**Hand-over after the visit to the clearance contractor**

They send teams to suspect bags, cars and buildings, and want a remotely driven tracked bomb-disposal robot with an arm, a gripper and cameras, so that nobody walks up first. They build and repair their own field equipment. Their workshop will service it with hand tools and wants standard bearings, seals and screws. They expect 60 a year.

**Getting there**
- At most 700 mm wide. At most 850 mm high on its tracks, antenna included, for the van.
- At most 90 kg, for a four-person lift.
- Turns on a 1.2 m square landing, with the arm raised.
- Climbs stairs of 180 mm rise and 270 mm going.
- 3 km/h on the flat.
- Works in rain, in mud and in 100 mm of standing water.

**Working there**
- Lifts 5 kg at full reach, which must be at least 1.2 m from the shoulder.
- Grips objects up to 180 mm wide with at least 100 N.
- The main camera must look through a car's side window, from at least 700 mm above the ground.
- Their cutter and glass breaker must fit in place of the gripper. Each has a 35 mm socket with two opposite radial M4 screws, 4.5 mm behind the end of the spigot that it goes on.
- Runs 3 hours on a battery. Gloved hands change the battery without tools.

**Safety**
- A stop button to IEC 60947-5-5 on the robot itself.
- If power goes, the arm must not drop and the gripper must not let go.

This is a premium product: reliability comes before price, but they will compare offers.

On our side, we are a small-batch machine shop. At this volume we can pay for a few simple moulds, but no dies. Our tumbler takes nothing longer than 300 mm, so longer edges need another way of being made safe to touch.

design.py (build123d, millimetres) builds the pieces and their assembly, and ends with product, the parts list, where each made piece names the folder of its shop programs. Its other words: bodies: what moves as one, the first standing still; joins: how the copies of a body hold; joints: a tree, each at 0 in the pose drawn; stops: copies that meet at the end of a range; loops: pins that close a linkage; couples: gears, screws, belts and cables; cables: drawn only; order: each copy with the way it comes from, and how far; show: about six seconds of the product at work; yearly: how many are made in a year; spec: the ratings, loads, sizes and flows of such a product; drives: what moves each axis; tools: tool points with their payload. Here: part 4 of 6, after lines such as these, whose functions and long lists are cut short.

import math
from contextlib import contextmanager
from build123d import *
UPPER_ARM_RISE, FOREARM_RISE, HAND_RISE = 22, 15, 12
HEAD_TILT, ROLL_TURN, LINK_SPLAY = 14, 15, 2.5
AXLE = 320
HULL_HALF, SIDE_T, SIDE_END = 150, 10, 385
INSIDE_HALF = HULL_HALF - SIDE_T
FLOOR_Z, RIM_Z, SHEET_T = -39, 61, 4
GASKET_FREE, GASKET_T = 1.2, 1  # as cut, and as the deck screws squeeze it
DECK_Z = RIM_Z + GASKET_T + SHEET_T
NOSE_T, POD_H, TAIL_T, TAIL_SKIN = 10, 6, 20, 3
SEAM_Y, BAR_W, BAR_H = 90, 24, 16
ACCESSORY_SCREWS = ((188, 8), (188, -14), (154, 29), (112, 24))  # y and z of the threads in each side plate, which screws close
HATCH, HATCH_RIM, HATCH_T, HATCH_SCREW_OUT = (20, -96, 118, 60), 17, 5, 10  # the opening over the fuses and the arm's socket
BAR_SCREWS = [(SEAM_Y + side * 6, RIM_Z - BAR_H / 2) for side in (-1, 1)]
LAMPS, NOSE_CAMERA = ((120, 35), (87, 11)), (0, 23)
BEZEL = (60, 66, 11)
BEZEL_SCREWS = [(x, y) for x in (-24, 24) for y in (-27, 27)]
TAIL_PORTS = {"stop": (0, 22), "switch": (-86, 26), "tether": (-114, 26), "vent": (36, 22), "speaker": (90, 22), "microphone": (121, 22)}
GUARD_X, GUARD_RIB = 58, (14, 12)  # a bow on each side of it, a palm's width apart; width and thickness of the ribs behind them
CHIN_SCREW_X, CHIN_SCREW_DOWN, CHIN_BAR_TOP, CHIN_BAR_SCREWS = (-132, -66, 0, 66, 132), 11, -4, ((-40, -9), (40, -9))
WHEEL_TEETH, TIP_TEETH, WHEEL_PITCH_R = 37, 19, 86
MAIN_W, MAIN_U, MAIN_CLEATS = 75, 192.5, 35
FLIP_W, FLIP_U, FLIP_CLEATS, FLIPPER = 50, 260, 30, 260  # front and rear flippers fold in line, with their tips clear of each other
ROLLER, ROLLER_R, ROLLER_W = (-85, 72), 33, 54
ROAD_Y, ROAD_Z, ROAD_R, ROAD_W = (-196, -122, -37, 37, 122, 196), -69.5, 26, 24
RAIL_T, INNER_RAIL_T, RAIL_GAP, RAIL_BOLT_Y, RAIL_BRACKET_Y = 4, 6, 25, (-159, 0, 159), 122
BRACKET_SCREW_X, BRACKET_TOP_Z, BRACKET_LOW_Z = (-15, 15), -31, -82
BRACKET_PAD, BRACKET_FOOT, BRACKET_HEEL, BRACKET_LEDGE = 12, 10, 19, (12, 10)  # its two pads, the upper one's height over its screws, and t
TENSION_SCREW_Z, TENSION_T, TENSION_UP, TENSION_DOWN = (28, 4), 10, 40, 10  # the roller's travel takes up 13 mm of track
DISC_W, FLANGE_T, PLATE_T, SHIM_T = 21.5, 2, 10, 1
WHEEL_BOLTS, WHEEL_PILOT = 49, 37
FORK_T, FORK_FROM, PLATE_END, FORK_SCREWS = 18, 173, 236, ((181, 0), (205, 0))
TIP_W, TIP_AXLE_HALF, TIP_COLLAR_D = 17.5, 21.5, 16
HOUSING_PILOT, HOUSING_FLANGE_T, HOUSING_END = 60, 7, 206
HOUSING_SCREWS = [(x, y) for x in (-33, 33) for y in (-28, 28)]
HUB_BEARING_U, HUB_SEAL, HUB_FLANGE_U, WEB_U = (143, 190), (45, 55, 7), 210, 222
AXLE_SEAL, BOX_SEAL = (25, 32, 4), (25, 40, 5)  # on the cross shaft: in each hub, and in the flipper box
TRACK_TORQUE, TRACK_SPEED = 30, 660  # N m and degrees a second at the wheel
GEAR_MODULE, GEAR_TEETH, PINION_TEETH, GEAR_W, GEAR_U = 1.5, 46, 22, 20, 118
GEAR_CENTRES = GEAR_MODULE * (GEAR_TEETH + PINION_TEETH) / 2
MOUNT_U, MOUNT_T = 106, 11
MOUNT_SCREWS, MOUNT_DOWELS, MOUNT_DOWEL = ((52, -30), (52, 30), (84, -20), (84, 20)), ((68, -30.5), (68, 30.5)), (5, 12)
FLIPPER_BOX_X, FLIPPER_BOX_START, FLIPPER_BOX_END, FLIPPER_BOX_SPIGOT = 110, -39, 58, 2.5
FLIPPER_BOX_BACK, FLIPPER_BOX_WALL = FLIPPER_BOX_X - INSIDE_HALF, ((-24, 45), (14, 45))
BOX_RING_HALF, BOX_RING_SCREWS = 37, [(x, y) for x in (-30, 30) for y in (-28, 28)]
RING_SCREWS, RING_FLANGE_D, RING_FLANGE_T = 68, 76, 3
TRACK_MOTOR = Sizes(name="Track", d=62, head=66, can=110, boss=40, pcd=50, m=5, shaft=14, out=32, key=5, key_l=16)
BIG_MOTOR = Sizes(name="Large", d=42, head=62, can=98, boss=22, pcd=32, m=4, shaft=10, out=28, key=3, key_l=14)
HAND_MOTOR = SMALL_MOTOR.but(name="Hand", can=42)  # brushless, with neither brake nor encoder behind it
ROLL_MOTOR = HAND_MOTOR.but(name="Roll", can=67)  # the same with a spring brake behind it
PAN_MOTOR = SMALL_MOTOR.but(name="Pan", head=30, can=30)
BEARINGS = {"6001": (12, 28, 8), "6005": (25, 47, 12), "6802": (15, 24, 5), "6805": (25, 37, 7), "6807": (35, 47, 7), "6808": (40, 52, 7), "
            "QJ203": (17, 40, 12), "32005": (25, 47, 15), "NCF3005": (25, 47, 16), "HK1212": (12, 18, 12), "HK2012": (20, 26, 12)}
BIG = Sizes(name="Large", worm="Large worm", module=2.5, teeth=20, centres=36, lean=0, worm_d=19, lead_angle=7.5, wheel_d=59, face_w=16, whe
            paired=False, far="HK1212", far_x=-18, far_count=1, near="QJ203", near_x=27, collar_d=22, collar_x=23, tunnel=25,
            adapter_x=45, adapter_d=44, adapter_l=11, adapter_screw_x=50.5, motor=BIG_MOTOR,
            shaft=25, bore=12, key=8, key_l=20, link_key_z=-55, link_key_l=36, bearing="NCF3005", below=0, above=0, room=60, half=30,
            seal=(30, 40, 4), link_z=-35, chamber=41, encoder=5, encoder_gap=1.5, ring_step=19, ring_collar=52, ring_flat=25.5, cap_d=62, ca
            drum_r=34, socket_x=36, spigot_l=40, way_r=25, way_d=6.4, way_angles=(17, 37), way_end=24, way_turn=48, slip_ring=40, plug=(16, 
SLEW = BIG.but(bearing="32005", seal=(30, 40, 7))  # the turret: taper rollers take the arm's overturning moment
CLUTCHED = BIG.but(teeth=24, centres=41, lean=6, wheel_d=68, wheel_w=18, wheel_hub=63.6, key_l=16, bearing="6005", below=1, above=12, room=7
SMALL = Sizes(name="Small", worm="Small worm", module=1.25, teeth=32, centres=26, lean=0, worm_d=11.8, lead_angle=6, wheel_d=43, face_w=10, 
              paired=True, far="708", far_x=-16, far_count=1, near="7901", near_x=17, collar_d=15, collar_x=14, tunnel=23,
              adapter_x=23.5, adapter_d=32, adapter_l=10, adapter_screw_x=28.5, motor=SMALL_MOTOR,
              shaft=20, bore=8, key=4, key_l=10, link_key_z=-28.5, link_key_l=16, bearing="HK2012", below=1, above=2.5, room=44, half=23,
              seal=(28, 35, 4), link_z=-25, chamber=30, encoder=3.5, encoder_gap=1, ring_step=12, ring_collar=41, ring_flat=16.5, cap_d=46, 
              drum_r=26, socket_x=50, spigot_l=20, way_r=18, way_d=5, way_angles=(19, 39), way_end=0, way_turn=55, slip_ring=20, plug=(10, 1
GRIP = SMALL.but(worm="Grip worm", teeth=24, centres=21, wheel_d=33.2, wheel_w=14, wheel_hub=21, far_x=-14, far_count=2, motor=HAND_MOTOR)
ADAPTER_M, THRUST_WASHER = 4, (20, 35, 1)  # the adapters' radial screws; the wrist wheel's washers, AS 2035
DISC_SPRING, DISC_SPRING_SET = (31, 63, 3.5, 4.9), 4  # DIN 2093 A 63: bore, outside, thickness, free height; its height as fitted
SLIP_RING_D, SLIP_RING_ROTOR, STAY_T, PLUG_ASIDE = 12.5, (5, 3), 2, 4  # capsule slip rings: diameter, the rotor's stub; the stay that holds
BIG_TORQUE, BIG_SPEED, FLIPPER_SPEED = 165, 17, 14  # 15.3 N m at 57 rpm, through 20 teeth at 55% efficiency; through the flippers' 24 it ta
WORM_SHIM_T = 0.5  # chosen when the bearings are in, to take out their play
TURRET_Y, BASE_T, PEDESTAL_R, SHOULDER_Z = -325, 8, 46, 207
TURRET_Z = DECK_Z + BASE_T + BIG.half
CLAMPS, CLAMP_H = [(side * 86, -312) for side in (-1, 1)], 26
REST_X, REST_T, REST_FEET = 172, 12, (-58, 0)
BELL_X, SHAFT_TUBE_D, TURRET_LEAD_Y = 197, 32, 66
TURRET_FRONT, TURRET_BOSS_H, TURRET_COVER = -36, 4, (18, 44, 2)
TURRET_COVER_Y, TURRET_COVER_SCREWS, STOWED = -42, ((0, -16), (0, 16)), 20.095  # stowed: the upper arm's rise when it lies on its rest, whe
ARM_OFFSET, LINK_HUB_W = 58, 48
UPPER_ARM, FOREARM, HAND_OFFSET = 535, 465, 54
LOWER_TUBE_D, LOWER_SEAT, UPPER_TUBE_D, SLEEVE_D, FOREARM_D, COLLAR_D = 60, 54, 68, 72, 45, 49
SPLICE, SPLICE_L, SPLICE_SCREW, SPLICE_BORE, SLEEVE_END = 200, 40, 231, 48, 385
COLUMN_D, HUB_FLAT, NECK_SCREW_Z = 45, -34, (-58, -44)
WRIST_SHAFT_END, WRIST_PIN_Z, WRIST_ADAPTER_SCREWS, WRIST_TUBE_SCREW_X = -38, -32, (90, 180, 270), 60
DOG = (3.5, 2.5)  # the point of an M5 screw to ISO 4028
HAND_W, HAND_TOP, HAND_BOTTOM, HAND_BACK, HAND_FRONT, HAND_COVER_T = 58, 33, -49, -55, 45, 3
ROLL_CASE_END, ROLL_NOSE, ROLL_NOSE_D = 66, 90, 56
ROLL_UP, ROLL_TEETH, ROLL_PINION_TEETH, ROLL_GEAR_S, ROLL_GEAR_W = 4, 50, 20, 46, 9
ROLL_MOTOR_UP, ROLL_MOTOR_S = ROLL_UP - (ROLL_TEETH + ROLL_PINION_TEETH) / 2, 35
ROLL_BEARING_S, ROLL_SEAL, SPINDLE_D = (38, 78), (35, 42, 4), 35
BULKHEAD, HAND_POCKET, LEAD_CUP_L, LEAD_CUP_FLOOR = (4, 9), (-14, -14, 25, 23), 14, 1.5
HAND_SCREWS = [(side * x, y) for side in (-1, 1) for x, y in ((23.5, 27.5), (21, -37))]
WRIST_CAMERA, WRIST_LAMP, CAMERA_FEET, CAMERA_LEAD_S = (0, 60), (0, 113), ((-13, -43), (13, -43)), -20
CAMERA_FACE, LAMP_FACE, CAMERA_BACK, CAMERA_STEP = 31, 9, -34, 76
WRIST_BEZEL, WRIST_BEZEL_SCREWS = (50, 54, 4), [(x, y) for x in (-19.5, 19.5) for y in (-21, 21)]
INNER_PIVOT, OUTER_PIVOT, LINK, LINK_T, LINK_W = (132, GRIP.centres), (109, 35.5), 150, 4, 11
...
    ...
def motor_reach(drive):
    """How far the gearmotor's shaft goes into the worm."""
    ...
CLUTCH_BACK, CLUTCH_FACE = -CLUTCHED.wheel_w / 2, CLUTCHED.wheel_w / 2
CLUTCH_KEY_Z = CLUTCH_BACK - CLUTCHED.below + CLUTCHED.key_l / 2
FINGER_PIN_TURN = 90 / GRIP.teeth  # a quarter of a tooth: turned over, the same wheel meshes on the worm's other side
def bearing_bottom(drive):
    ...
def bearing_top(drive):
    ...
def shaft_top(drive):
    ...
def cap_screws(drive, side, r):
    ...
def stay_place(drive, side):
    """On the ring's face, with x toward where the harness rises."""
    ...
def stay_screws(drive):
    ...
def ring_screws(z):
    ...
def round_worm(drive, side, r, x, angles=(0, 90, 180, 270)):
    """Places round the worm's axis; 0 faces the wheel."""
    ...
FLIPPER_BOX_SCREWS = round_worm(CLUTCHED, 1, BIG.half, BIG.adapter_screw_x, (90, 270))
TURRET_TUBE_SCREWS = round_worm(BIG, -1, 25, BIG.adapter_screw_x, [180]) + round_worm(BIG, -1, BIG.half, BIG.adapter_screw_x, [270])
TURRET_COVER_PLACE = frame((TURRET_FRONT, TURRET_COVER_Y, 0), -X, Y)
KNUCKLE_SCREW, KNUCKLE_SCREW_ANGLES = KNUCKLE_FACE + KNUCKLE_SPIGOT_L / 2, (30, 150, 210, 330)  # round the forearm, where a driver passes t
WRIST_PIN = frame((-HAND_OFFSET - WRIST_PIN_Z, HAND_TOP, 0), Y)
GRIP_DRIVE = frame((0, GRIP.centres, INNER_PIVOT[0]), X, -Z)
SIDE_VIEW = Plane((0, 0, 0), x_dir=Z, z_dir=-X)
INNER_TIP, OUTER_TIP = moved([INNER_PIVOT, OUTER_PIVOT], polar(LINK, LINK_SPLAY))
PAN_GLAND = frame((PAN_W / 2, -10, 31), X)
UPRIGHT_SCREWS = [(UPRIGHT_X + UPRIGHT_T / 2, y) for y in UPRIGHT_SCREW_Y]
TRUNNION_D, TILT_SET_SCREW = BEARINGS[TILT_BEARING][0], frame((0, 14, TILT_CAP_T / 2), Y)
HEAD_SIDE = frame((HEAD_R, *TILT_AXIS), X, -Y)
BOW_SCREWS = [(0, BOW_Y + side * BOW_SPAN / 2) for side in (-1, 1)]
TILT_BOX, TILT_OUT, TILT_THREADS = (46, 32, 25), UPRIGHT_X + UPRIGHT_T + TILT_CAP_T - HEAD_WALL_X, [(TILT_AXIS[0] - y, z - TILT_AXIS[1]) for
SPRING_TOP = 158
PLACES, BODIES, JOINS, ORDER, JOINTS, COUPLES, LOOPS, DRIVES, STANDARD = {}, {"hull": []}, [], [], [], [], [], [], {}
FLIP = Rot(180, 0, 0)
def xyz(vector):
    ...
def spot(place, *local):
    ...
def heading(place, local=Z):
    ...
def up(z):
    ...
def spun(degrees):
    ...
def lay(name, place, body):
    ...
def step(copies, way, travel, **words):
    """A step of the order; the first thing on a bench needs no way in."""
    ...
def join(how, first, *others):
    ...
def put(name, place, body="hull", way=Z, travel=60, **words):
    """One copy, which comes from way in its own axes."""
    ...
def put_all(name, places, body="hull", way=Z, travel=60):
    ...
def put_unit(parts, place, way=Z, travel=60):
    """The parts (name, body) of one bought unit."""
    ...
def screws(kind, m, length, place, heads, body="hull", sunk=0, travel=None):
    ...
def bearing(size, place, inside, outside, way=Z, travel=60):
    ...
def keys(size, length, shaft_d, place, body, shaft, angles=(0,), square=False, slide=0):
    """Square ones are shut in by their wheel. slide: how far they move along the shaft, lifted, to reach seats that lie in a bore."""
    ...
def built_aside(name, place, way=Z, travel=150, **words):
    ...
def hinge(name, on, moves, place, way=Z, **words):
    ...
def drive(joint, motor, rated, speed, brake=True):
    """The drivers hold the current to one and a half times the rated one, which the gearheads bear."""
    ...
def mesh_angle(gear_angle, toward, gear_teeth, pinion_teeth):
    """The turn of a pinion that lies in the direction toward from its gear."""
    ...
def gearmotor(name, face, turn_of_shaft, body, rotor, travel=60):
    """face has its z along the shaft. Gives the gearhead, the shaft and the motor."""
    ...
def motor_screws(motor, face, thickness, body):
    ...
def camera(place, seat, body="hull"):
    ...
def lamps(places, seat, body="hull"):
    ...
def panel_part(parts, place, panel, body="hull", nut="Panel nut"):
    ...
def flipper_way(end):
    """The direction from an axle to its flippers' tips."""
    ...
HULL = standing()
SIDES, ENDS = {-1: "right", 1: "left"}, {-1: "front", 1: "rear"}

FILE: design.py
class WormDrive:
    """One worm stage. Its housing belongs to the body case, its wheel to output, which is turned by wheel_turn in the drive."""

    def __init__(self, joint, sizes, side, place, case, output, wheel_turn):
        self.joint, self.sizes, self.side, self.place, self.case, self.output = joint, sizes, side, place, case, output
        self.rotor, self.axis, self.shaft_place = joint + " worm", place * worm_axis(sizes, side), place * spun(wheel_turn)
        self.worm_turn = side * sizes.teeth * (wheel_turn + side * (sizes.lean - 90)) % 360

    def fit_far_bearing(self, housing):
        s = self.sizes
        self.housing = housing
        for floor in (self.axis * up(far_end(s) + k * BEARINGS[s.far][2]) for k in range(s.far_count)):
            *_, outer = bearing(s.far, floor, self.rotor, self.case, travel=120) if s.paired else [put(f"Needle bearing {s.far}", floor, self.case, travel=120)]
            join("press", outer, housing)

    def fit_wheel(self, shaft_name):
        s = self.sizes
        inner, outer = bearing(s.bearing, self.place * up(bearing_bottom(s)), self.output, self.case)
        join("press", outer, self.housing)
        with built_aside(self.joint + " shaft", self.place, travel=130):
            self.shaft = put(shaft_name, self.shaft_place, self.output)
            upper, self.outer_ring = bearing(s.bearing, self.place * up(bearing_top(s)) * FLIP, self.output, self.case, Z, 170)
            keys(s.key, s.key_l, s.shaft, self.shaft_place, self.output, self.shaft, TWIN, square=True)
            self.wheel = put("Large worm wheel", self.shaft_place, self.output, -Z, 170)
        join("press", self.shaft, inner, upper, self.wheel)

    def fit_clutch(self):
        """The flippers' wheel. The clutch is set on the bench with a torque wrench, and its nut is then locked with high-strength compound."""
        s, place = self.sizes, self.shaft_place
        inner, outer = bearing(s.bearing, self.place * up(bearing_bottom(s)), self.output, self.case)
        join("press", outer, self.housing)
        with built_aside(self.joint + " shaft", self.place, travel=230):
            self.shaft = put("Cross shaft", place * up(FLIPPER_BOX_X), self.output)
            keys(s.key, s.key_l, s.shaft, place * up(CLUTCH_KEY_Z), self.output, self.shaft, TWIN, square=True)
            with built_aside(self.joint + " clutch", place, travel=430):
                self.wheel = put("Flipper wheel", place, self.output)
                join("press", put("Clutch liner", place, self.output, -Z, 25), self.wheel)
                hub = put("Clutch hub", place, self.output, -Z, 40)
                put("Disc spring", place * up(CLUTCH_FACE), self.output, travel=20)
                put("Clutch nut", place * up(CLUTCH_FACE + DISC_SPRING_SET), self.output, travel=15)
            upper, self.outer_ring = bearing(s.bearing, self.place * up(bearing_top(s)) * FLIP, self.output, self.case, -Z, 400)
        join("press", self.shaft, inner, upper, hub)

    def fit_wrist_wheel(self):
        s, thick = self.sizes, THRUST_WASHER[2]
        join("press", put(f"Needle bearing {s.bearing}", self.place * up(bearing_bottom(s)), self.case), self.housing)
        put("Thrust washer", self.place * up(-s.wheel_w / 2 - thick), self.case)
        with built_aside(self.joint + " shaft", self.place, travel=80):
            self.shaft = put("Wrist shaft", self.shaft_place, self.output)
            keys(s.key, s.key_l, s.shaft, self.shaft_place, self.output, self.shaft, TWIN, square=True)
            self.wheel = put("Wrist wheel", self.shaft_place, self.output, -Z)
        join("press", self.shaft, self.wheel)
        put("Thrust washer", self.place * up(s.wheel_w / 2 + s.above - thick), self.case, travel=25)

    def fit_worm(self):
        """The near bearing is pressed onto the worm on the bench. A sleeve on its outer ring then pushes both home, while the worm turns into its wheel."""
        s, face = self.sizes, self.axis * up(near_end(self.sizes))
        with built_aside(self.joint + " worm and bearing", self.axis, travel=120, lead=worm_lead(s), at=spot(self.axis, 0, 0, 0)):
            self.worm = put(s.worm, self.axis * spun(self.worm_turn), self.rotor)
            inner, outer = bearing(s.near, self.axis * up(s.near_x), self.rotor, self.case)
            if not s.paired:
                put("Worm nut", face, self.rotor, travel=40)
        join("press", self.worm, inner)
        join("press", outer, self.housing)
        put(f"{s.name} worm shim", face, self.case, travel=50)
        if not s.paired:
            join("snap", put("Bore circlip", face * up(WORM_SHIM_T) * spun(180), self.case, travel=40), self.housing)

    def fit_motor(self, x=None):
        s, start = self.sizes, x or self.sizes.adapter_x
        with built_aside(self.joint + " motor", self.axis, travel=70):
            put(f"{s.name} motor adapter", self.axis * up(start), self.case)
            self.mount_motor(start)

    def mount_motor(self, start):
        face = self.axis * up(start + self.sizes.adapter_l) * FLIP
        self.motor = gearmotor(self.sizes.motor.name, face, -self.worm_turn, self.case, self.rotor, 110)
        motor_screws(self.sizes.motor, face, self.sizes.adapter_l, self.case)

    def fit_encoder(self, travel=30):
        s, name = self.sizes, f"{self.sizes.name} encoder"
        ring_copy, self.reader = put_unit([(name + " ring", self.output), (name + " reader", self.case)], self.place * up(bearing_top(s) + s.encoder_gap), travel=travel)
        join("glue", ring_copy, self.shaft)

    def close(self, name, flange_screws=None, travel=40):
        """Fits the encoder, and the ring that holds its reader and the outer bearing."""
        s = self.sizes
        if s is SMALL:
            with built_aside(name, self.place, travel=travel):
                holder = put(name, self.place, self.case)
                self.outer_ring = put(f"Needle bearing {s.bearing}", self.place * up(bearing_top(s) - BEARINGS[s.bearing][2]), self.case, -Z, 20)
            self.fit_encoder()
        else:
            self.fit_encoder(travel)
            holder = put(name, self.place, self.case, travel=travel + 20)
        join("press", self.outer_ring, holder)
        join("glue", self.reader, holder)
        if flange_screws:
            screws("Button", 4, 10, self.place, flange_screws, self.case)
        else:
            screws("Flat", s.cap_m, 10, self.place, cap_screws(s, self.side, s.drum_r), self.case)

    def seal(self, sleeve=None, back=None):
        """Without a sleeve, the link's own boss runs in the seal."""
        s = self.sizes
        join("press", put(seal_name(s.seal), self.place * up(back or -s.half), self.case, -Z, 80), self.housing)
        if sleeve:
            join("glue", put(sleeve, self.place * up(s.link_z), self.output, -Z, 70), self.shaft)
        keys(s.key, s.link_key_l, s.shaft, self.shaft_place * up(s.link_key_z), self.output, self.shaft, TWIN, slide=0 if sleeve else 30)

    def fit_slip_ring(self, kind, capsule):
        """Its brushes' leads are drawn through the shaft, its rotor's are plugged to the harness on the stay, and the cap closes over them."""
        s = self.sizes
        self.stay = self.place * stay_place(s, self.side)
        case, rotor = put_unit([(capsule, self.output), (capsule + " rotor", self.case)], self.place * up(shaft_top(s)), travel=s.slip_ring + 10)
        stay_copy = put(f"{kind} stay", self.stay, self.case, travel=10)
        screws("Button", 3, 6, self.stay, top(stay_screws(s), STAY_T), self.case)
        join("glue", case, self.shaft)
        join("glue", stay_copy, rotor, put(f"{kind} plug", self.stay * Pos(0, PLUG_ASIDE + s.plug[1] / 2, STAY_T), self.case, travel=10))
        join("press", put(f"{kind} cap", self.place, self.case, travel=25), self.housing)

    def declare(self, sense, rated, speed, case_moves=False, **words):
        """The joint turns about sense times the drive's z."""
        on, moves = (self.output, self.case) if case_moves else (self.case, self.output)
        hinge(self.joint, on, moves, self.place, sense * Z, **words)
        hinge(self.rotor, self.case, self.rotor, self.axis)
        COUPLES.append({"follows": self.rotor, "drive": self.joint, "ratio": self.side * self.sizes.teeth * sense * (-1 if case_moves else 1), "between": [self.worm, self.wheel]})
        drive(self.joint, self.motor, rated, speed)


def seal_name(size):
    return "Lip seal {}x{}x{}".format(*size)


# ---- Hull

def flipper_drive(end):
    name, way = f"{ENDS[end]} flippers", flipper_way(end)
    place = HULL * frame((end * FLIPPER_BOX_X, end * AXLE, 0), -end * X, -end * Y)
    stage = WormDrive(name, CLUTCHED, 1, place, "hull", name, math.degrees(math.atan2(way.Z, -end * way.Y)))
    with built_aside(f"{ENDS[end]} flipper drive", HULL):
        stage.fit_far_bearing(put("Flipper box", place))
        stage.fit_clutch()
        stage.fit_worm()
        stage.fit_motor()
        screws("Flat", ADAPTER_M, 16, place, FLIPPER_BOX_SCREWS)
        stage.close("Bearing ring", top(BOX_RING_SCREWS, CLUTCHED.half + RING_FLANGE_T), 400)
        join("press", put(seal_name(BOX_SEAL), place * up(FLIPPER_BOX_BACK + 3), way=-Z, travel=160), stage.housing)
    stage.declare(-end, BIG_TORQUE, FLIPPER_SPEED)
    return stage


def side_place(side):
    return HULL * frame((0, 0, 0), side * X, side * Y)


def axle_place(side, end, degrees):
    """z is u, and x lies at degrees from +y toward +z."""
    return HULL * frame((0, end * AXLE, 0), side * X, Vector(0, *polar(1, degrees)))


def wheel_body(side, end):
    return f"{SIDES[side]} {'track' if end == -side else 'idler'}"


def wheel_turn(end):
    """Sets a main wheel in the teeth of its track."""
    return MAIN_BELT.phase(0 if end > 0 else 2)


def flank(side):
    """A side plate with its two hubs and its track drive. Gives the plate."""
    place, wide = side_place(side), BEARINGS["6808"][2]
    with built_aside(f"{SIDES[side]} flank", place, travel=400):
        plate = put(f"{SIDES[side].capitalize()} side plate", place * up(INSIDE_HALF))
        for end in (side, -side):
            body, seat, hub_place = wheel_body(side, end), place * Pos(side * end * AXLE, 0), axle_place(side, end, wheel_turn(end))
            housing = put("Axle housing", seat)
            screws("Cap", 5, 16, seat, top(HOUSING_SCREWS, HULL_HALF + HOUSING_FLANGE_T))
            rings = [bearing("6808", seat * up(u), body, "hull", way, 30) for u, way in zip(HUB_BEARING_U, (-Z, Z))]
            join("press", housing, *[outer for _, outer in rings], put(seal_name(HUB_SEAL), seat * up(HOUSING_END) * FLIP, way=-Z, travel=15))
            hub = put("Drive hub" if end == -side else "Idler hub", hub_place, body, travel=100)
            join("press", hub, *[inner for inner, _ in rings])
            join("press", hub, put(seal_name(AXLE_SEAL), hub_place * up(WHEEL_END + 5) * FLIP, body, -Z, 15))
            join("snap", put("Circlip", hub_place * up(HUB_BEARING_U[0]) * FLIP, body, travel=35), hub)
            hinge(body, "hull", body, HULL * Pos(side * MAIN_U, end * AXLE, 0), X)
        keys(8, GEAR_W, BEARINGS["6808"][0], hub_place * up(GEAR_U + GEAR_HUB_W / 2), body, hub)
        gear = put("Track gear", hub_place * up(GEAR_U), body, -Z, 30)
        join("press", gear, hub)
        join("snap", put("Circlip", hub_place * up(GEAR_U) * FLIP, body, travel=15), hub)
        face, rotor = seat * Pos(GEAR_CENTRES, 0, MOUNT_U), body + " pinion"
        turned = mesh_angle(wheel_turn(end) if side > 0 else 180 - wheel_turn(end), 0, GEAR_TEETH, PINION_TEETH)
        with built_aside(f"{SIDES[side]} track motor", place, -Z, 40):
            join("press", put("Motor mount", seat), *put_all("Dowel 5x12", within(seat, top(MOUNT_DOWELS, INSIDE_HALF - 7)), travel=15))
            motor = gearmotor("Track", face, turned, "hull", rotor)
            motor_screws(TRACK_MOTOR, face, MOUNT_T, "hull")
            pinion = put("Track pinion", face * spun(turned) * up(GEAR_U - MOUNT_U), rotor)
            join("glue", pinion, motor[1])
        screws("Button", 5, 20, seat, top(MOUNT_SCREWS, HULL_HALF))
    hinge(rotor, "hull", rotor, face, side * Z)
    COUPLES.append({"follows": rotor, "drive": body, "ratio": -GEAR_TEETH / PINION_TEETH, "between": [pinion, gear]})
    drive(body, motor, TRACK_TORQUE, TRACK_SPEED)
    return plate


def board(name, place, fixings):
    put_all("Tray standoff", within(place, top(fixings, 0)), travel=10)
    put(name, place * up(STANDOFF_H), travel=20)
    screws("Button", 3, 6, place, top(fixings, STANDOFF_H + BOARD_T))


TRAY_TOP = HULL * up(FLOOR_Z + TRAY_T)
NOSE = HULL * frame((0, -SIDE_END, 0), -Y, X)
TAIL = HULL * frame((0, SIDE_END, 0), Y, -X)
STOP = TAIL * Pos(*TAIL_PORTS["stop"], TAIL_T)


def hull():
    put("Floor", HULL)
    with built_aside("electronics", HULL):
        put("Tray", TRAY_TOP * up(-TRAY_T))
        for name, (_, places) in UNITS.items():
            put_all(name, within(TRAY_TOP, [Pos(*p) for p in places]))
            screws("Button", 4, 8, TRAY_TOP, top([s for p in places for s in unit_screws(name, p)], EAR_T))
        board("Power board", TRAY_TOP * Pos(*POWER_PLACE), POWER_HOLES)
        for place in DRIVER_PLACES:
            board("Driver board", TRAY_TOP * Pos(*place), DRIVER_HOLES)
    screws("Button", 4, 8, HULL, under(TRAY_SCREWS, FLOOR_Z - SHEET_T))
    stages = {end: flipper_drive(end) for end in ENDS}
    for side in SIDES:
        flank(side)
        screws("Button", 6, 20, side_place(side), top(BOX_WALL_SCREWS, HULL_HALF))
        screws("Button", 5, 6, side_place(side), top([(side * y, z) for y, z in ACCESSORY_SCREWS], HULL_HALF))
    screws("Button", 4, 12, HULL, under(FLOOR_SCREWS, FLOOR_Z - SHEET_T))
    screws("Button", 5, 12, HULL, under(BOX_FEET, FLOOR_Z - SHEET_T))  # after the side plates have centred the boxes
    put_all("Chin bar", [HULL * spun(turned) for turned in (0, 180)], travel=80)
    screws("Button", 4, 12, HULL, CHIN_SCREW_HEADS)
    put("Cross bar", HULL * Pos(0, SEAM_Y, RIM_Z))
    screws("Button", 4, 20, HULL, [m for side in SIDES for m in mouths([(side * HULL_HALF, y, z) for y, z in BAR_SCREWS], side * X)])
    nose = put("Nose", NOSE)
    screws("Button", 4, 25, NOSE, top(END_SCREWS, NOSE_T + POD_H))
    screws("Button", 4, 20, NOSE, top(CHIN_BAR_SCREWS, NOSE_T))
    lamps(within(NOSE, top(ALL_LAMPS, NOSE_T + POD_H)), nose)
    bezel = NOSE * Pos(*NOSE_CAMERA, NOSE_T)
    seat = put("Camera bezel", bezel)
    screws("Cap", 3, 16, bezel, top(BEZEL_SCREWS, BEZEL[2]), sunk=3.5)
    camera(bezel * up(BEZEL[2]), seat)
    with built_aside("tail", TAIL):
        tail = put("Tail", TAIL)
        put_unit([("Stop button", "hull"), ("Stop button head", "hull")], STOP, travel=20)
        put("Stop button nut", STOP * up(-TAIL_SKIN) * FLIP, travel=30)
        put("Stop contacts", STOP, way=-Z, travel=20)
        put_all("Handle", [TAIL * Pos(side * GUARD_X, TAIL_PORTS["stop"][1], TAIL_T) for side in SIDES], travel=10)
        screws("Button", 4, 20, TAIL, under(GUARD_SCREWS, TAIL_T - GUARD_RIB[1]))
        for port, name in (("switch", "Main switch"), ("tether", "Tether socket")):
            panel_part((name,), TAIL * Pos(*TAIL_PORTS[port], TAIL_T), TAIL_SKIN)
        panel_part(("Vent",), TAIL * Pos(*TAIL_PORTS["vent"], TAIL_T), TAIL_SKIN, nut="Vent nut")
        join("glue", tail, *[put(port.capitalize(), TAIL * Pos(*TAIL_PORTS[port], TAIL_T - TAIL_SKIN + 1) * FLIP, travel=30) for port in ("speaker", "microphone")])
    screws("Button", 4, 30, TAIL, top([*END_SCREWS, *CHIN_BAR_SCREWS], TAIL_T))
    return stages


# ---- Running gear

def idle(body, place, wheel, on, leader, lead_wheel, belt):
    """A wheel that only its track turns."""
    hinge(body, on, body, place, Z if heading(place)[0] > 0 else -Z)
    COUPLES.append({"follows": body, "drive": leader, "between": [wheel, lead_wheel], "belt": belt})


def main_track(side):
    """Wheels, rail and roller are laid into the endless track on the bench, and all go on together."""
    place, name, wheels, idlers = side_place(side), SIDES[side], {}, []
    arm, outward, upward = place * Pos(side * ROLLER[0], 0, HULL_HALF), heading(place, Z * 100), Vector(heading(HULL))
    axle, roller = arm * Pos(0, ROLLER[1], TENSION_T), f"{name} tension roller"
    put("Tension arm", arm)
    clamps = top([(0, z) for z in TENSION_SCREW_Z], TENSION_T)
    put_all("Washer M6", within(arm, clamps), travel=10)
    screws("Button", 6, 20, arm * up(WASHER_T), clamps)
    with built_aside(f"{name} track and wheels", place, travel=150):
        belt = put("Main track", HULL * frame((side * MAIN_U, 0, 0), X, Y))
        for end in ENDS:
            wheels[end] = put("Main wheel", axle_place(side, end, wheel_turn(end)), wheel_body(side, end), travel=0, path=[heading(HULL, Vector(0, ROLLER[0] - end * AXLE, 0)), outward])
        with built_aside(f"{name} rail", place, travel=0, path=[xyz(upward * 6), outward]):
            put("Inner rail", place * up(RAIL_U))
            put_all("Rail bracket", [place * Pos(x, 0) for x in (-RAIL_BRACKET_Y, RAIL_BRACKET_Y)], way=-Z)
            screws("Button", 5, 16, place, under(RAIL_SCREWS, RAIL_U - BRACKET_FOOT))
            put_all("Road wheel pin", within(place, top([(y, ROAD_Z) for y in ROAD_Y], MAIN_U - RAIL_GAP / 2)))
            for k, y in enumerate(ROAD_Y):
                seat, body = place * Pos(y, ROAD_Z, MAIN_U - ROAD_W / 2), f"{name} road wheel {k + 1}"
                idlers.append((body, seat, put("Road wheel", seat, body)))
            put_all("Rail spacer", within(place, top([(y, ROAD_Z) for y in RAIL_BOLT_Y], MAIN_U - RAIL_GAP / 2)))
            put("Outer rail", place * up(MAIN_U + RAIL_GAP / 2))
            screws("Button", 5, 35, place, top([(y, ROAD_Z) for y in RAIL_BOLT_Y], MAIN_U + RAIL_GAP / 2 + RAIL_T))
        idlers.append((roller, axle, put("Tension roller", axle * up(ROLLER_FROM), roller, travel=0, path=[xyz(upward * -12), outward])))
    screws("Button", 6, 20, place, top([(end * RAIL_BRACKET_Y + x, BRACKET_TOP_Z) for end in ENDS for x in BRACKET_SCREW_X], HULL_HALF + BRACKET_PAD))
    put("Tension axle", axle, travel=80)
    leader = wheel_body(side, -side)
    COUPLES.append({"follows": wheel_body(side, side), "drive": leader, "between": [wheels[side], wheels[-side]], "belt": belt})
    for body, seat, wheel in idlers:
        idle(body, seat, wheel, "hull", leader, wheels[-side], belt)

def flipper(side, end):
    name, body, wheel, way = f"{ENDS[end]} {SIDES[side]}", f"{ENDS[end]} flippers", wheel_body(side, end), flipper_way(end)
    slope, pitch = math.degrees(math.atan2(way.Z, way.Y)), 360 / WHEEL_TEETH
    place, free, tip = axle_place(side, end, slope) * up(FLIP_U), name + " outer disc", name + " tip"
    toothed = slope + FLIP_BELT.phase(0)
    bolted = min((wheel_turn(end) + 60 * k for k in range(6)), key=lambda a: abs((a - toothed + pitch / 2) % pitch - pitch / 2))
    disc_place, wide = axle_place(side, end, bolted) * up(WHEEL_END), BEARINGS["6805"][2]
    with built_aside(name + " inner disc", place, travel=80):  # its bearing floats on the shaft, 1 mm short of the plate
        disc = put("Flipper disc", disc_place, wheel)
        _, outer = bearing("6805", disc_place * up(DISC_W - wide), body, wheel)
    join("press", outer, disc)
    screws("Cap", 4, 35, disc_place, top(circle_of(WHEEL_BOLTS, 6), DISC_W), wheel, 5)
    with built_aside(name + " flipper", place, travel=80):
        put("Flipper plate", place, body)
        with built_aside(name + " fork", place, X, 120):
            fork, hub = put("Tip fork", place, body), HULL * frame(Vector(side * FLIP_U, end * AXLE, 0) + way * FLIPPER, X, Vector(0, *polar(1, slope + FLIP_BELT.phase(1))))
            faces = [hub, hub * FLIP]
            join("snap", put("Tip circlip", hub * up(-TIP_BEARING_Z), body, travel=15), fork)
            # The axle is pressed in with the first bearing's inner ring on the anvil; a flat punch then takes the second bearing home by both rings
            first = bearing("6001", hub * FLIP * up(TIP_BEARING_Z), tip, body)
            axle = put("Tip axle", hub, tip)
            rings = [first, bearing("6001", hub * up(TIP_BEARING_Z), tip, body)]
            join("press", fork, *[outer for _, outer in rings])
            join("press", axle, *[inner for inner, _ in rings])
            inner_flange, outer_flange = [face * up(FORK_T / 2 + SHIM_T + TIP_W) for face in faces[::-side]]
            inner_tip = put("Tip disc", inner_flange * FLIP, tip, -Z)
            screws("Button", 6, 16, Location(), [inner_flange], tip)
        screws("Button", 6, 25, place, top(FORK_SCREWS, FORK_T / 2), body)
        put_all("Lock nut M6", within(place, under(FORK_SCREWS, -FORK_T / 2)), body, travel=12)
    # The endless track slides on before the two outer discs, whose flanges then keep it there
    belt = put("Flipper track", HULL * frame((side * FLIP_U, end * AXLE, 0), X, way), body, side * Z)
    outer_tip = put("Tip disc", outer_flange * FLIP, tip, -Z)
    screws("Button", 6, 16, Location(), [outer_flange], tip)
    cap_place = place * up(PLATE_T / 2)
    with built_aside(name + " hub cap", place, travel=60):
        cap = put("Hub cap", cap_place, body)
        outer_place = axle_place(side, end, toothed) * up(FLIP_U + PLATE_T / 2 + SHIM_T + DISC_W) * FLIP
        with built_aside(free, outer_place):
            outer_disc = put("Flipper disc", outer_place, free)
            rings = [bearing("6805", outer_place * up(z), body, free, away) for z, away in ((0, -Z), (DISC_W - wide, Z))]
        join("press", outer_disc, *[outer for _, outer in rings])
        join("press", cap, *[inner for inner, _ in rings])
        put("Shim ring", cap_place, body, -Z)
    head = SHIM_T + DISC_W + 9
    put("Washer M8", cap_place * up(head), body)
    screws("Cap", 8, 25, cap_place, top([(0, 0)], head + WASHER_T), body)
    idle(tip, hub, inner_tip, body, wheel, disc, belt)
    hinge(free, body, free, place, side * Z)
    COUPLES.append({"follows": free, "drive": tip, "between": [outer_disc, outer_tip], "belt": belt})


# ---- Decks, turret, mast

DECK = HULL * up(DECK_Z)
TURRET = HULL * frame((0, TURRET_Y, TURRET_Z), -Z, Y)
MAST_TOP_PLACE = HULL * Pos(*MAST, MAST_TOP)
YOKE = HULL * Pos(*MAST, YOKE_Z)
TILT = YOKE * Pos(0, -TILT_AHEAD, YOKE_T + TILT_UP)
HEAD = TILT * frame((0, 0, 0), Vector(0, *polar(1, 180 - HEAD_TILT)), X) * Pos(0, -TILT_AXIS[0], -TILT_AXIS[1])
HEAD_JUNCTION = HEAD * frame((-15, 30, -HEAD_FRONT_T), -Z, Y)
ANTENNA_PLACE = DECK * Pos(*ANTENNA, FOOT_H)
BATTERY = DECK * Pos(0, BATTERY_Y, 0)


def front_deck():
    stage = WormDrive("turret", SLEW, -1, TURRET, "hull", "turret", 90)
    with built_aside("front deck", DECK):
        deck = put("Front deck", DECK * up(-SHEET_T))
        join("press", deck, *put_all("Clinch nut M6", within(DECK, under(CLAMPS, -SHEET_T)), travel=10), *put_all("Clinch nut M4", within(DECK, under(HATCH_SCREWS, -SHEET_T)), travel=10))
        put("Turret base", DECK)
        with built_aside("turret drive", DECK):
            stage.fit_far_bearing(put("Turret housing", TURRET))
            put("Turret cover", TURRET * TURRET_COVER_PLACE, travel=10)
            screws("Button", 3, 8, TURRET * TURRET_COVER_PLACE, top(TURRET_COVER_SCREWS, TURRET_COVER[2]))
            stage.fit_wheel("Turret column")
            stage.fit_worm()
            put("Turret shim", TURRET * up(bearing_top(SLEW)), travel=30)
            stage.close("Turret ring", ring_screws(SLEW.half + RING_FLANGE_T))
            stage.seal("Turret sleeve", -BIG.half - TURRET_BOSS_H)
            turned, deep = stage.axis * spun(stage.worm_turn), motor_reach(BIG)
            with built_aside("turret shaft extension", stage.axis):
                shaft = put("Turret shaft", turned, stage.rotor)
                keys(BIG_MOTOR.key, BIG_MOTOR.key_l, BIG_MOTOR.shaft, turned * up(BIG.adapter_x - deep / 2), stage.rotor, shaft)
            put("Shaft tube", stage.axis, travel=200)
            screws("Button", 5, 12, TURRET, TURRET_TUBE_SCREWS[:1])
            screws("Button", 5, 16, TURRET, TURRET_TUBE_SCREWS[1:])
            stage.fit_motor(BELL_X)
            screws("Button", ADAPTER_M, 12, stage.axis, radial(25, BELL_X + BIG.adapter_screw_x - BIG.adapter_x, (0, 180, 270)))
        put("Arm rest", DECK * frame((0, TURRET_Y + REST_X + REST_T, BASE_T), -Y, X), way=Y, travel=100)
        screws("Cap", 5, 25, DECK, under(TURRET_SCREWS + REST_SCREWS, -SHEET_T))
        clamps = [DECK * Pos(*p) * spun(180 * (p[0] > 0)) for p in CLAMPS]
        put_all("Base clamp", clamps)
        screws("Cap", 6, 35, Location(), [clamp * up(CLAMP_H) for clamp in clamps])
        join("snap", put("Grommet 12", DECK * Pos(-BIG.centres, TURRET_LEAD_Y), travel=12), deck)
    screws("Button", 4, 12, DECK, top([p for p in DECK_SCREWS if p[1] < SEAM_Y], 0))
    stage.declare(-1, BIG_TORQUE, BIG_SPEED, range=[-170, 170])
    return stage


def hatch():
    """Closed last: the leads of turret and arm are plugged in through it."""
    with built_aside("hatch", DECK, travel=80):
        put("Hatch", DECK)
        put("Hatch seal", DECK, way=-Z, travel=10)
    screws("Button", 4, 12, DECK, top(HATCH_SCREWS, HATCH_T), travel=80)


def mast():
    wide, face = BEARINGS["6805"][2], MAST_TOP_PLACE * up(PAN_MOTOR_Z)
    foot = put("Mast foot", DECK * Pos(*MAST))
    screws("Button", 5, 20, DECK, top(MAST_FEET, MAST_FLANGE_T))
    tube = put("Mast tube", DECK * Pos(*MAST, 3))
    with built_aside("pan unit", DECK):
        housing = put("Pan housing", MAST_TOP_PLACE)
        join("glue", put("Cable bush", MAST_TOP_PLACE * PAN_GLAND * FLIP, way=-Z, travel=10), housing)
        motor = gearmotor("Pan", face, 0, "hull", "pan", 90)
        motor_screws(PAN_MOTOR, face, SMALL.adapter_l, "hull")
        # The bearings are pressed onto the hub on the bench. The housing is warmed to 70 C and shrinks onto them, so that no force goes through their balls
        with built_aside("pan hub and bearings", MAST_TOP_PLACE, travel=60):
            hub = put("Pan hub", MAST_TOP_PLACE, "pan")
            rings = [bearing("6805", MAST_TOP_PLACE * up(PAN_H - k * wide), "pan", "hull", -Z) for k in (1, 2)]
        join("press", housing, *[outer for _, outer in rings])
        join("press", hub, *[inner for inner, _ in rings])
        join("glue", hub, motor[1])
        join("glue", tube, foot, put("Pan base", MAST_TOP_PLACE, way=-Z))
        screws("Cap", 4, 12, MAST_TOP_PLACE, under(PAN_SCREWS, 0), sunk=4.5)
    upright = YOKE * frame((UPRIGHT_X, -TILT_AHEAD, YOKE_T), X, Y)
    tilt_axis = upright * Pos(0, TILT_UP)
    with built_aside("yoke", DECK):
        put("Yoke plate", YOKE, "pan")
        post = put("Upright", upright, "pan", Y)
        tilt_rings = [bearing(TILT_BEARING, tilt_axis * up(z), "head", "pan", travel=20) for z in TILT_BEARING_Z]
        join("press", post, *[outer for _, outer in tilt_rings])
        put("Cable post", YOKE * Pos(*POST, YOKE_T), "pan")
        screws("Flat", 4, 16, YOKE, under(UPRIGHT_SCREWS + [POST], 0), "pan")
    screws("Flat", 3, 10, YOKE, top(circle_of(PAN_BOLTS, 4, 45), YOKE_T), "pan")
    with built_aside("head", HEAD, -X, 40):
        head, seat = put("Head", HEAD, "head"), HEAD * HEAD_SIDE * up(HEAD_WALL_X - HEAD_R)
        join("glue", put("Junction block", HEAD_JUNCTION, "head", travel=HEAD_L), head)
        tilt = [lay("Tilt motor", seat, "head"), lay("Tilt motor shaft", seat * spun(180 + HEAD_TILT), "pan")]
        step(tilt, None, 0, path=[xyz(Vector(heading(HEAD, -X)) * (TILT_OUT + 0.5)), xyz(Vector(heading(HEAD, -Z)) * HEAD_L)],
             turn={"at": spot(seat, 0, 0, 0), "axis": heading(HEAD, -X), "angle": 90})
        screws("Flat", 3, 12, HEAD, mouths([(HEAD_R, *p) for p in TILT_SCREWS], X), "head")
        join("press", put("Trunnion", HEAD * HEAD_SIDE * up(-HEAD_R), "head", travel=35), head, *[inner for inner, _ in tilt_rings])
        camera(HEAD * Pos(0, HEAD_CAMERA_Y, -1), head, "head")
        join("glue", put("Thermal camera", HEAD, "head", travel=30), head)
        lamps([HEAD * Pos(0, HEAD_LAMP_Y, -1)], head, "head")
        back = HEAD * up(-HEAD_L)
        cover = put("Head cover", back, "head", -Z)
        screws("Button", 3, 10, back, under(HEAD_SCREWS, -HEAD_COVER_T), "head")
        join("snap", put("Grommet 10", back * Pos(*HEAD_GLAND, -HEAD_COVER_T) * FLIP, "head", travel=12), cover)
    cap = tilt_axis * up(UPRIGHT_T)
    put("Tilt cap", cap, "pan", travel=20)
    screws("Cap", 3, 16, cap, top(TILT_CAP_SCREWS, TILT_CAP_T), "pan")
    screws("Set", 4, 8, cap, [TILT_SET_SCREW], "pan", 2.5)
    hinge("pan", "hull", "pan", YOKE, range=[-170, 170])
    hinge("tilt", "pan", "head", TILT, -X, range=[-90 - HEAD_TILT, 90 - HEAD_TILT])
    drive("pan", motor, 3, 60, brake=False)
    drive("tilt", tilt, 1, 48, brake=False)  # its worm holds the head


def rear_deck():
    """It goes on before the front deck, so that the leads of battery, antenna and mast are plugged in from the open front."""
    with built_aside("rear deck", DECK):
        deck = put("Rear deck", DECK * up(-SHEET_T))
        join("snap", deck, put("Grommet 10", DECK * Pos(*ANTENNA), travel=12), put("Grommet 14", DECK * Pos(*MAST), travel=12))
        join("press", deck, *put_all("Clinch nut M5", within(BATTERY, under(BATTERY_RODS, -SHEET_T)), travel=10))
        socket = BATTERY * Pos(*BATTERY_PLUG, -SHEET_T)
        put("Battery socket", socket, way=-Z)
        screws("Button", 3, 6, socket, under(SOCKET_EARS, -SOCKET_FLANGE[2]))
        put("Antenna foot", DECK * Pos(*ANTENNA))
        screws("Button", 4, 12, DECK * Pos(*ANTENNA), under(FOOT_SCREWS, -SHEET_T))
    screws("Button", 4, 12, DECK, top([p for p in DECK_SCREWS if p[1] > SEAM_Y], 0))
    screws("Button", 5, 12, DECK, top([CORNER_SCREW], 0))
    screws("Cap", 4, 40, ANTENNA_PLACE, top(FOOT_BOLTS, 0), sunk=FOOT_BOLT_SUNK)
    put_unit([("Spring mount", "hull"), ("Bellows", "hull")], ANTENNA_PLACE)
    put_unit([(name, "hull") for name in ("Antenna plug", "Antenna rod", "Antenna cap")], ANTENNA_PLACE * up(SPRING_TOP))


def battery():
    base_top = BATTERY * up(SHEET_T)
    lid = base_top * up(GASKET_T)
    with built_aside("battery", DECK, travel=40):
        join("glue", put("Battery base", BATTERY), put("Battery pack", base_top))
        put("Battery gasket", base_top, travel=70)
        with built_aside("battery lid", DECK):
            put("Battery case", lid)
            put("Carrying bow", lid * Pos(0, BOW_Y, CASE[2]))
            screws("Button", 4, 10, lid, under(BOW_SCREWS, CASE[2] - CASE_WALL))
            panel_part(("Charge socket",), lid * Pos(*CHARGE_PORT, CASE[2]), CASE_WALL)
            panel_part(("Vent",), lid * frame(CASE_VENT, Y, X), CASE_WALL, nut="Vent nut")
        screws("Flat", 4, 12, BATTERY, under(CASE_SCREWS, 0))
    rods = within(base_top, top(BATTERY_RODS, 0))
    for rod, knob in zip(put_all("Battery rod", rods, travel=100), put_all("Star knob", [rod * up(ROD_L) for rod in rods], travel=15)):
        join("glue", knob, rod)


# ---- Arm

SHOULDER = HULL * frame((-ARM_OFFSET, TURRET_Y, SHOULDER_Z), -X, Vector(0, *polar(1, UPPER_ARM_RISE)))
ELBOW = SHOULDER * Pos(UPPER_ARM, 2 * BIG.centres, 0) * spun(180)
UPPER_TUBE = SHOULDER * worm_axis(BIG, 1)
ELBOW_TURN = 180 + UPPER_ARM_RISE + FOREARM_RISE
FOREARM_TUBE = ELBOW * spun(ELBOW_TURN) * frame((0, 0, -ARM_OFFSET), -X, -Y)
KNUCKLE = ELBOW * spun(ELBOW_TURN) * frame((0, 0, -ARM_OFFSET), X, -Z)
WRIST = ELBOW * spun(ELBOW_TURN) * Pos(-FOREARM, SMALL.centres, -ARM_OFFSET)
WRIST_TURN = 180 + HAND_RISE - FOREARM_RISE
HAND = WRIST * spun(WRIST_TURN) * frame((0, 0, -HAND_OFFSET), X, -Z)
ROLL = HAND * Pos(0, ROLL_UP, 0) * spun(ROLL_TURN)
HAND_JUNCTION = HAND * frame((HAND_POCKET[0], 6, -38), X, Z)
SERVO_PLACES = [HAND * frame((HAND_POCKET[2], 5.5, -27), -X, Z), HAND * frame((4, HAND_POCKET[1], -27), Y, Z)]
UPPER_BOARD_SEAT = UPPER_TUBE * frame((UPPER_TONGUE, 0, UPPER_BOARD_X), -X, Z)
UPPER_BOARD = UPPER_BOARD_SEAT * up(TUBE_STANDOFF_H + BOARD_T)
SLED_PLACE = FOREARM_TUBE * frame((KNUCKLE_TONGUE, 0, 0), -X, Z)
FOREARM_BOARD = SLED_PLACE * Pos(FOREARM_BOARD_X, 0, SLED_T + SPACER_H + BOARD_T)
SLED_JUNCTION, SLED_FUSE = [SLED_PLACE * Pos(x, 0, SLED_T) for x in (SLED_JUNCTION_X, SLED_FUSE_X)]
SHOULDER_STAGE = WormDrive("shoulder", BIG, 1, SHOULDER, "upper arm", "turret", UPPER_ARM_RISE - 90)
ELBOW_STAGE = WormDrive("elbow", BIG, 1, ELBOW, "upper arm", "forearm", ELBOW_TURN)
WRIST_STAGE = WormDrive("wrist", SMALL, -1, WRIST, "forearm", "hand", WRIST_TURN + 90)


def tube_with_drive(tube, stage, r, length):
    """The housing's own leads are threaded through its channels before they get their plugs; the shaft is still empty."""
    tube_copy = put(tube, UPPER_TUBE, "upper arm")
    with built_aside(stage.joint + " drive", stage.place, -X, 200):
        stage.fit_far_bearing(put(f"{stage.joint.capitalize()} housing", stage.place, stage.case))
        stage.fit_wheel("Joint shaft")
        stage.fit_worm()
        stage.close("Joint ring")
        stage.fit_motor()
        stage.seal("Seal sleeve")
    join("glue", stage.housing, tube_copy)
    screws("Flat", ADAPTER_M, length, stage.place, round_worm(BIG, 1, r, BIG.adapter_screw_x), "upper arm")


def fit_link(stage, name, place):
    """The link goes on the empty shaft; only then are the slip ring's leads drawn through the shaft's slot and the link's bore."""
    end = stage.place * up(BIG.link_z - LINK_HUB_W) * FLIP
    put(name, place, stage.output, X, 60)
    put("End disc", end, stage.output)
    screws("Button", 10, 16, end, top([(0, 0)], 3), stage.output)  # tightened to 20 N m
    stage.fit_slip_ring("Joint", "Arm slip ring")


def upper_arm():
    """The board stands free on the lower tube's tongue while it is plugged up; then the upper tube slides over it."""
    seat = UPPER_BOARD_SEAT
    tube_with_drive("Lower tube", SHOULDER_STAGE, LOWER_TUBE_D / 2, 16)
    put_all("Tube standoff", within(seat, top(DRIVER_HOLES, 0)), "upper arm", travel=10)
    put("Driver board", seat * up(TUBE_STANDOFF_H), "upper arm", travel=0, path=[heading(seat, Z * 2), heading(seat, X * 100)])
    screws("Button", 3, 6, UPPER_BOARD, top(DRIVER_HOLES, 0), "upper arm")
    with built_aside("elbow and upper tube", UPPER_TUBE, travel=130):
        tube_with_drive("Upper tube", ELBOW_STAGE, UPPER_TUBE_D / 2, 20)
    screws("Flat", 5, 10, UPPER_TUBE, radial(UPPER_TUBE_D / 2, SPLICE_SCREW), "upper arm")


def forearm():
    """The sled stands free on the knuckle while it is plugged up; then the tube slides over it with the wrist."""
    wrist, seat = WRIST_STAGE, SLED_PLACE * Pos(FOREARM_BOARD_X, 0, SLED_T)
    sled = put("Board sled", SLED_PLACE, "forearm", travel=10)
    screws("Button", 3, 6, SLED_PLACE, top(SLED_FEET, SLED_T), "forearm")
    put_all("Board spacer", within(seat, top(DRIVER_HOLES, 0)), "forearm", travel=10)
    put("Driver board", seat * up(SPACER_H), "forearm", travel=20)
    screws("Button", 3, 8, FOREARM_BOARD, top(DRIVER_HOLES, 0), "forearm")
    join("glue", sled, put("Junction block", SLED_JUNCTION, "forearm", travel=15), put("Hand fuse", SLED_FUSE, "forearm", travel=15))
    with built_aside("wrist and forearm tube", FOREARM_TUBE, travel=230):
        put("Forearm tube", FOREARM_TUBE, "forearm")
        with built_aside("wrist drive", WRIST, -X, 140):
            wrist.fit_far_bearing(put("Wrist housing", WRIST, "forearm"))
            wrist.fit_wrist_wheel()
            wrist.fit_worm()
            wrist.close("Wrist ring")
            wrist.fit_motor()
            screws("Flat", ADAPTER_M, 12, WRIST, round_worm(SMALL, -1, (FOREARM_D + 1) / 2, SMALL.adapter_screw_x, WRIST_ADAPTER_SCREWS), "forearm")
            wrist.seal()
            wrist.fit_slip_ring("Wrist", "Slip ring")
        screws("Flat", 4, 8, WRIST, round_worm(SMALL, -1, COLLAR_D / 2, WRIST_TUBE_SCREW_X), "forearm")
    screws("Flat", 4, 10, FOREARM_TUBE, radial(FOREARM_D / 2, KNUCKLE_SCREW, KNUCKLE_SCREW_ANGLES), "forearm")
    screws("Flat", 3, 10, FOREARM_TUBE, radial(FOREARM_D / 2, SLED_SCREW_X, [0]), "forearm")


def arm():
    """Built and wired on the bench. Its leads' two slim plugs drop through the turret's column one behind the other, and two set screws hold it there."""
    neck = HULL * Pos(0, TURRET_Y, SHOULDER_Z)
    with built_aside("arm", neck, travel=70):
        upper_arm()
        fit_link(SHOULDER_STAGE, "Neck", neck)
        fit_link(ELBOW_STAGE, "Knuckle", KNUCKLE)
        forearm()
    screws("Set", 6, 6, neck, [m for z in NECK_SCREW_Z for m in radial(COLUMN_D / 2, z, [90])], "turret", 1)
    SHOULDER_STAGE.declare(-1, BIG_TORQUE, BIG_SPEED, case_moves=True, range=[STOWED - UPPER_ARM_RISE, 218 - UPPER_ARM_RISE])
    ELBOW_STAGE.declare(1, BIG_TORQUE, BIG_SPEED, range=[-20, 260])
    WRIST_STAGE.declare(1, 30, 20, range=[-170, 170])  # 2.4 N m at 110 rpm, through 32 teeth at 45% efficiency


def finger(name, side, grip):
    """One jaw; the lower one is the upper one turned about the roll axis."""
    jaw, inner, outer, tip = ROLL * spun(90 - 90 * side), f"{name} inner link", f"{name} outer link", f"{name} fingertip"
    pivot = lambda s_y: jaw * frame((0, s_y[1], s_y[0]), X, Vector(0, *polar(1, 90 - LINK_SPLAY)))
    root, shaft_place = pivot(INNER_PIVOT), pivot(INNER_PIVOT) * spun(-90)
    join("press", grip.housing, *put_all("Flanged bush", [face * up(PALM_W / 2) for face in (root, root * FLIP)], "spindle", travel=15))
    wheel = put("Finger wheel", shaft_place * Rot(90 - 90 * side, 0, 0) * spun(-FINGER_PIN_TURN), inner, Vector(*polar(1, FINGER_PIN_TURN + side * LINK_SPLAY)))
    put("Finger shaft", shaft_place, inner)
    join("press", put("Spring pin 4x22", shaft_place * frame((-10.5, 0, 0), X), inner, travel=45), wheel)
    lid = jaw * frame((0, PALM_TOP, 0), Y, -X)
    put("Palm lid", lid, "spindle", travel=15)
    screws("Button", 3, 8, lid, top(PALM_LID_SCREWS, PALM_LID_T), "spindle")
    with built_aside(tip, jaw, Y):
        join("glue", put("Fingertip", jaw * SIDE_VIEW.location, tip), put("Jaw pad", jaw * frame((0, PAD_T, FINGERTIP_S - PAD_L), -Y, Z), tip))
    put("Link pin", pivot(INNER_TIP), inner)
    put_all("Link pin", [pivot(OUTER_PIVOT), pivot(OUTER_TIP)], outer)
    for link, place, body, pins in (("Inner link", root, inner, (LINK,)), ("Outer link", pivot(OUTER_PIVOT), outer, (0, LINK))):
        faces = [face * up(FINGER_GAP / 2) for face in (place, place * FLIP)]
        put_all(link, faces, body, travel=20)
        screws("Button", 4, 10, Location(), [face * Pos(x, 0, LINK_T) for face in faces for x in pins], body)
    squares = [face * up(FINGER_GAP / 2 + LINK_T) for face in (root, root * FLIP)]
    put_all("Large washer M5", squares, inner, travel=10)
    screws("Button", 5, 12, Location(), [face * up(LINK_WASHER[2]) for face in squares], inner)
    hinge("grip" if side > 0 else "lower jaw", "spindle", inner, root, -Z, **({"range": [0, 43]} if side > 0 else {}))
    hinge(outer, "spindle", outer, pivot(OUTER_PIVOT), -Z)
    hinge(tip, inner, tip, pivot(INNER_TIP), -Z)
    LOOPS.append({"between": [tip, outer], "at": spot(pivot(OUTER_TIP), 0, 0, 0), "axis": heading(root)})
    return wheel

def hand():
    grip = WormDrive("grip", GRIP, -1, ROLL * GRIP_DRIVE, "spindle", "upper inner link", 90 - LINK_SPLAY - FINGER_PIN_TURN)
    face, turned = HAND * Pos(0, ROLL_MOTOR_UP, ROLL_MOTOR_S), mesh_angle(ROLL_TURN, -90, ROLL_TEETH, ROLL_PINION_TEETH)
    with built_aside("hand", HAND, X, 30):
        body = put("Hand body", HAND, "hand")
        motor = gearmotor(ROLL_MOTOR.name, face, turned, "hand", "roll pinion", 155)
        motor_screws(HAND_MOTOR, face, HAND_FRONT - ROLL_MOTOR_S, "hand")
        pinion = put("Roll pinion", face * spun(turned) * up(ROLL_GEAR_S - ROLL_MOTOR_S), "roll pinion")
        join("glue", pinion, motor[1])
        # Both bearings are pressed onto the spindle on the bench. Body and roll case are warmed to 70 C and shrink onto them, so that no force goes through their balls
        with built_aside("spindle", HAND):  # the slip ring is plugged to the motor here, in the open
            spindle = put("Spindle", ROLL, "spindle")
            rear, front = [bearing("6807", ROLL * up(s), "spindle", "hand", way) for s, way in zip(ROLL_BEARING_S, (-Z, Z))]
            grip.mount_motor(GRIP.adapter_x)
            with built_aside("lead cup", ROLL, -Z, 20):
                cup = put("Lead cup", ROLL, "spindle")
                capsule, rotor = put_unit([("Slip ring", "hand"), ("Slip ring rotor", "spindle")], ROLL * up(BULKHEAD[1]), -Z, 10)
        case = put("Roll case", HAND, "hand", travel=90)
        screws("Cap", 3, 25, HAND, top(HAND_SCREWS, ROLL_CASE_END), "hand", 3.5)
        join("press", case, front[1], put(seal_name(ROLL_SEAL), ROLL * up(ROLL_NOSE) * FLIP, "hand", -Z, 40))
        join("press", spindle, rear[0], front[0])
        join("press", body, rear[1])
        join("glue", cup, rotor, grip.motor[2])
        join("glue", body, capsule, *put_all("Servo drive", SERVO_PLACES, "hand", -X, 75), put("Junction block", HAND_JUNCTION, "hand", -X, 60))
    put("Dog screw M5x12", HAND * WRIST_PIN * up(SMALL.shaft / 2 + 12 - DOG[1] - HAND_TOP), "hand", travel=32)
    seat = put("Wrist camera case", HAND, "hand", Y)
    screws("Cap", 4, 30, HAND, mouths([(x, CAMERA_STEP, s) for x, s in CAMERA_FEET], Y), "hand", 20)
    bezel = HAND * Pos(*WRIST_CAMERA, CAMERA_FACE - WRIST_BEZEL[2])
    frame_of_window = put("Wrist bezel", bezel, "hand", travel=10)
    screws("Button", 3, 10, bezel, top(WRIST_BEZEL_SCREWS, WRIST_BEZEL[2]), "hand")
    camera(bezel * up(WRIST_BEZEL[2]), frame_of_window, "hand")
    lamps([HAND * Pos(*WRIST_LAMP, LAMP_FACE)], seat, "hand")
    put("Hand cover", HAND * up(HAND_BACK - HAND_COVER_T), "hand", -Z)  # after the leads of wrist, camera and lamp are plugged in
    screws("Button", 3, 10, HAND, under(HAND_SCREWS, HAND_BACK - HAND_COVER_T), "hand")
    with built_aside("gripper", HAND, travel=50):
        grip.fit_far_bearing(put("Palm", ROLL, "spindle"))
        grip.wheel = finger("upper", 1, grip)
        lower = finger("lower", -1, grip)
        grip.fit_worm()
    screws("Flat", 4, 12, ROLL, radial(PALM_SOCKET_D / 2, TOOL_SCREW_S, (0, 180)), "spindle")
    hinge("roll", "hand", "spindle", ROLL)
    hinge("roll pinion", "hand", "roll pinion", face)
    hinge(grip.rotor, "spindle", grip.rotor, grip.axis)
    COUPLES.extend([{"follows": "roll pinion", "drive": "roll", "ratio": -ROLL_TEETH / ROLL_PINION_TEETH, "between": [pinion, spindle]},
                    {"follows": grip.rotor, "drive": "grip", "ratio": GRIP.teeth, "between": [grip.worm, grip.wheel]},
                    {"follows": "lower jaw", "drive": grip.rotor, "ratio": 1 / GRIP.teeth, "between": [lower, grip.worm]}])
    drive("roll", motor, 8, 120)
    drive("grip", grip.motor, 36, 12.5, brake=False)  # half to each jaw: 120 N at the pads; its worm keeps the grip


FLIPPER_STAGES = hull()
for side in SIDES:
    main_track(side)
    for end in ENDS:
        flipper(side, end)
put("Deck gasket", HULL * up(RIM_Z))
rear_deck()
mast()
TURRET_STAGE = front_deck()
arm()
hand()
hatch()
battery()


# ======== Product

BLACK, BRIGHT = "black anodised", "steel"
MADE = {
    ("aluminium 6061-T6", BLACK): (
        "Right side plate", "Left side plate", "Nose", "Camera bezel", "Tail", "Hatch", "Chin bar", "Cross bar", "Main wheel", "Flipper disc", "Tip disc", "Tip fork", "Hub cap", "Axle housing", "Motor mount",
        "Inner rail", "Outer rail", "Rail bracket", "Rail spacer", "Tension arm", "Flipper box", "Bearing ring", "Large motor adapter", "Small motor adapter", "Joint ring", "Wrist ring",
        "Joint cap", "Wrist cap", "Turret ring", "Wrist bezel", "Tilt cap", "Lead cup",
        "Turret housing", "Turret base", "Base clamp", "Shaft tube", "Arm rest", "Lower tube", "Upper tube", "Forearm tube", "Roll case", "Hand cover", "Wrist camera case",
        "Fingertip", "Mast foot", "Mast tube", "Pan base", "Pan housing", "Pan hub", "Yoke plate", "Upright", "Head", "Antenna foot", "Battery case"),
    ("aluminium 7075-T6", BLACK): ("Flipper plate", "Drive hub", "Idler hub", "Neck", "Knuckle", "Shoulder housing", "Elbow housing", "Wrist housing", "Hand body", "Palm", "Inner link", "Outer link"),
    ("aluminium 5052-H32", BLACK): ("Floor", "Front deck", "Rear deck", "Tray", "Turret cover", "Board sled", "Joint stay", "Wrist stay", "Palm lid", "Head cover", "Battery base"),
    ("alloy steel 42CrMo4", BRIGHT): ("Cross shaft", "Joint shaft", "Turret column", "Clutch hub", "Turret shaft", "Track gear", "Track pinion", "Roll pinion"),
    ("alloy steel 42CrMo4", "blackened steel"): ("Spindle", "Finger shaft", "Battery rod", "Tension axle", "End disc"),
    ("stainless steel 303", "stainless steel"): ("Tip axle", "Road wheel pin", "Seal sleeve", "Turret sleeve", "Link pin", "Trunnion"),
    # Hardened worms on hardened wheels, as in slewing drives: they slide at 0.06 m/s in EP grease, and the housings have no room for bronze wheels of this torque.
    ("case-hardening steel 16MnCr5", "blackened steel"): ("Large worm", "Small worm", "Grip worm", "Large worm wheel", "Flipper wheel", "Finger wheel"),
    ("case-hardening steel 16MnCr5", BRIGHT): ("Wrist wheel", "Wrist shaft"),
    ("phosphor bronze", "bronze"): ("Clutch liner",),
    ("acetal (POM)", "black plastic"): ("Road wheel", "Tension roller", "Cable post"),
    ("rubber NR", "black rubber"): ("Main track", "Flipper track", "Jaw pad"),
    ("rubber EPDM", "black rubber"): ("Deck gasket", "Battery gasket"),
    ("FR4", "green plastic"): ("Driver board", "Power board"),
}


def thread(male, d, start, end, pitch=None):
    return {"male": male, "d": d, "pitch": pitch or PITCH[d], "from": list(start), "to": list(end)}


def along_z(male, d, places, z0, z1, pitch=None):
    return [thread(male, d, (*p, z0), (*p, z1), pitch) for p in places]


def bought(what, finish, material, grams, threads=()):
    return {"bought": what, "finish": finish, "material": material, "grams": grams, **({"threads": list(threads)} if threads else {})}


def gearmotor_parts(motor, what, grams):
    return {f"{motor.name} gearhead": bought(what, "blackened steel", "steel", 0.5 * grams, along_z(False, motor.m, circle_of(motor.pcd, 4, 45), 0, -2 * motor.m - 1)),
            f"{motor.name} motor": bought(what, "black paint", "steel", 0.48 * grams), f"{motor.name} motor shaft": bought(what, "steel", "steel", 0.02 * grams)}
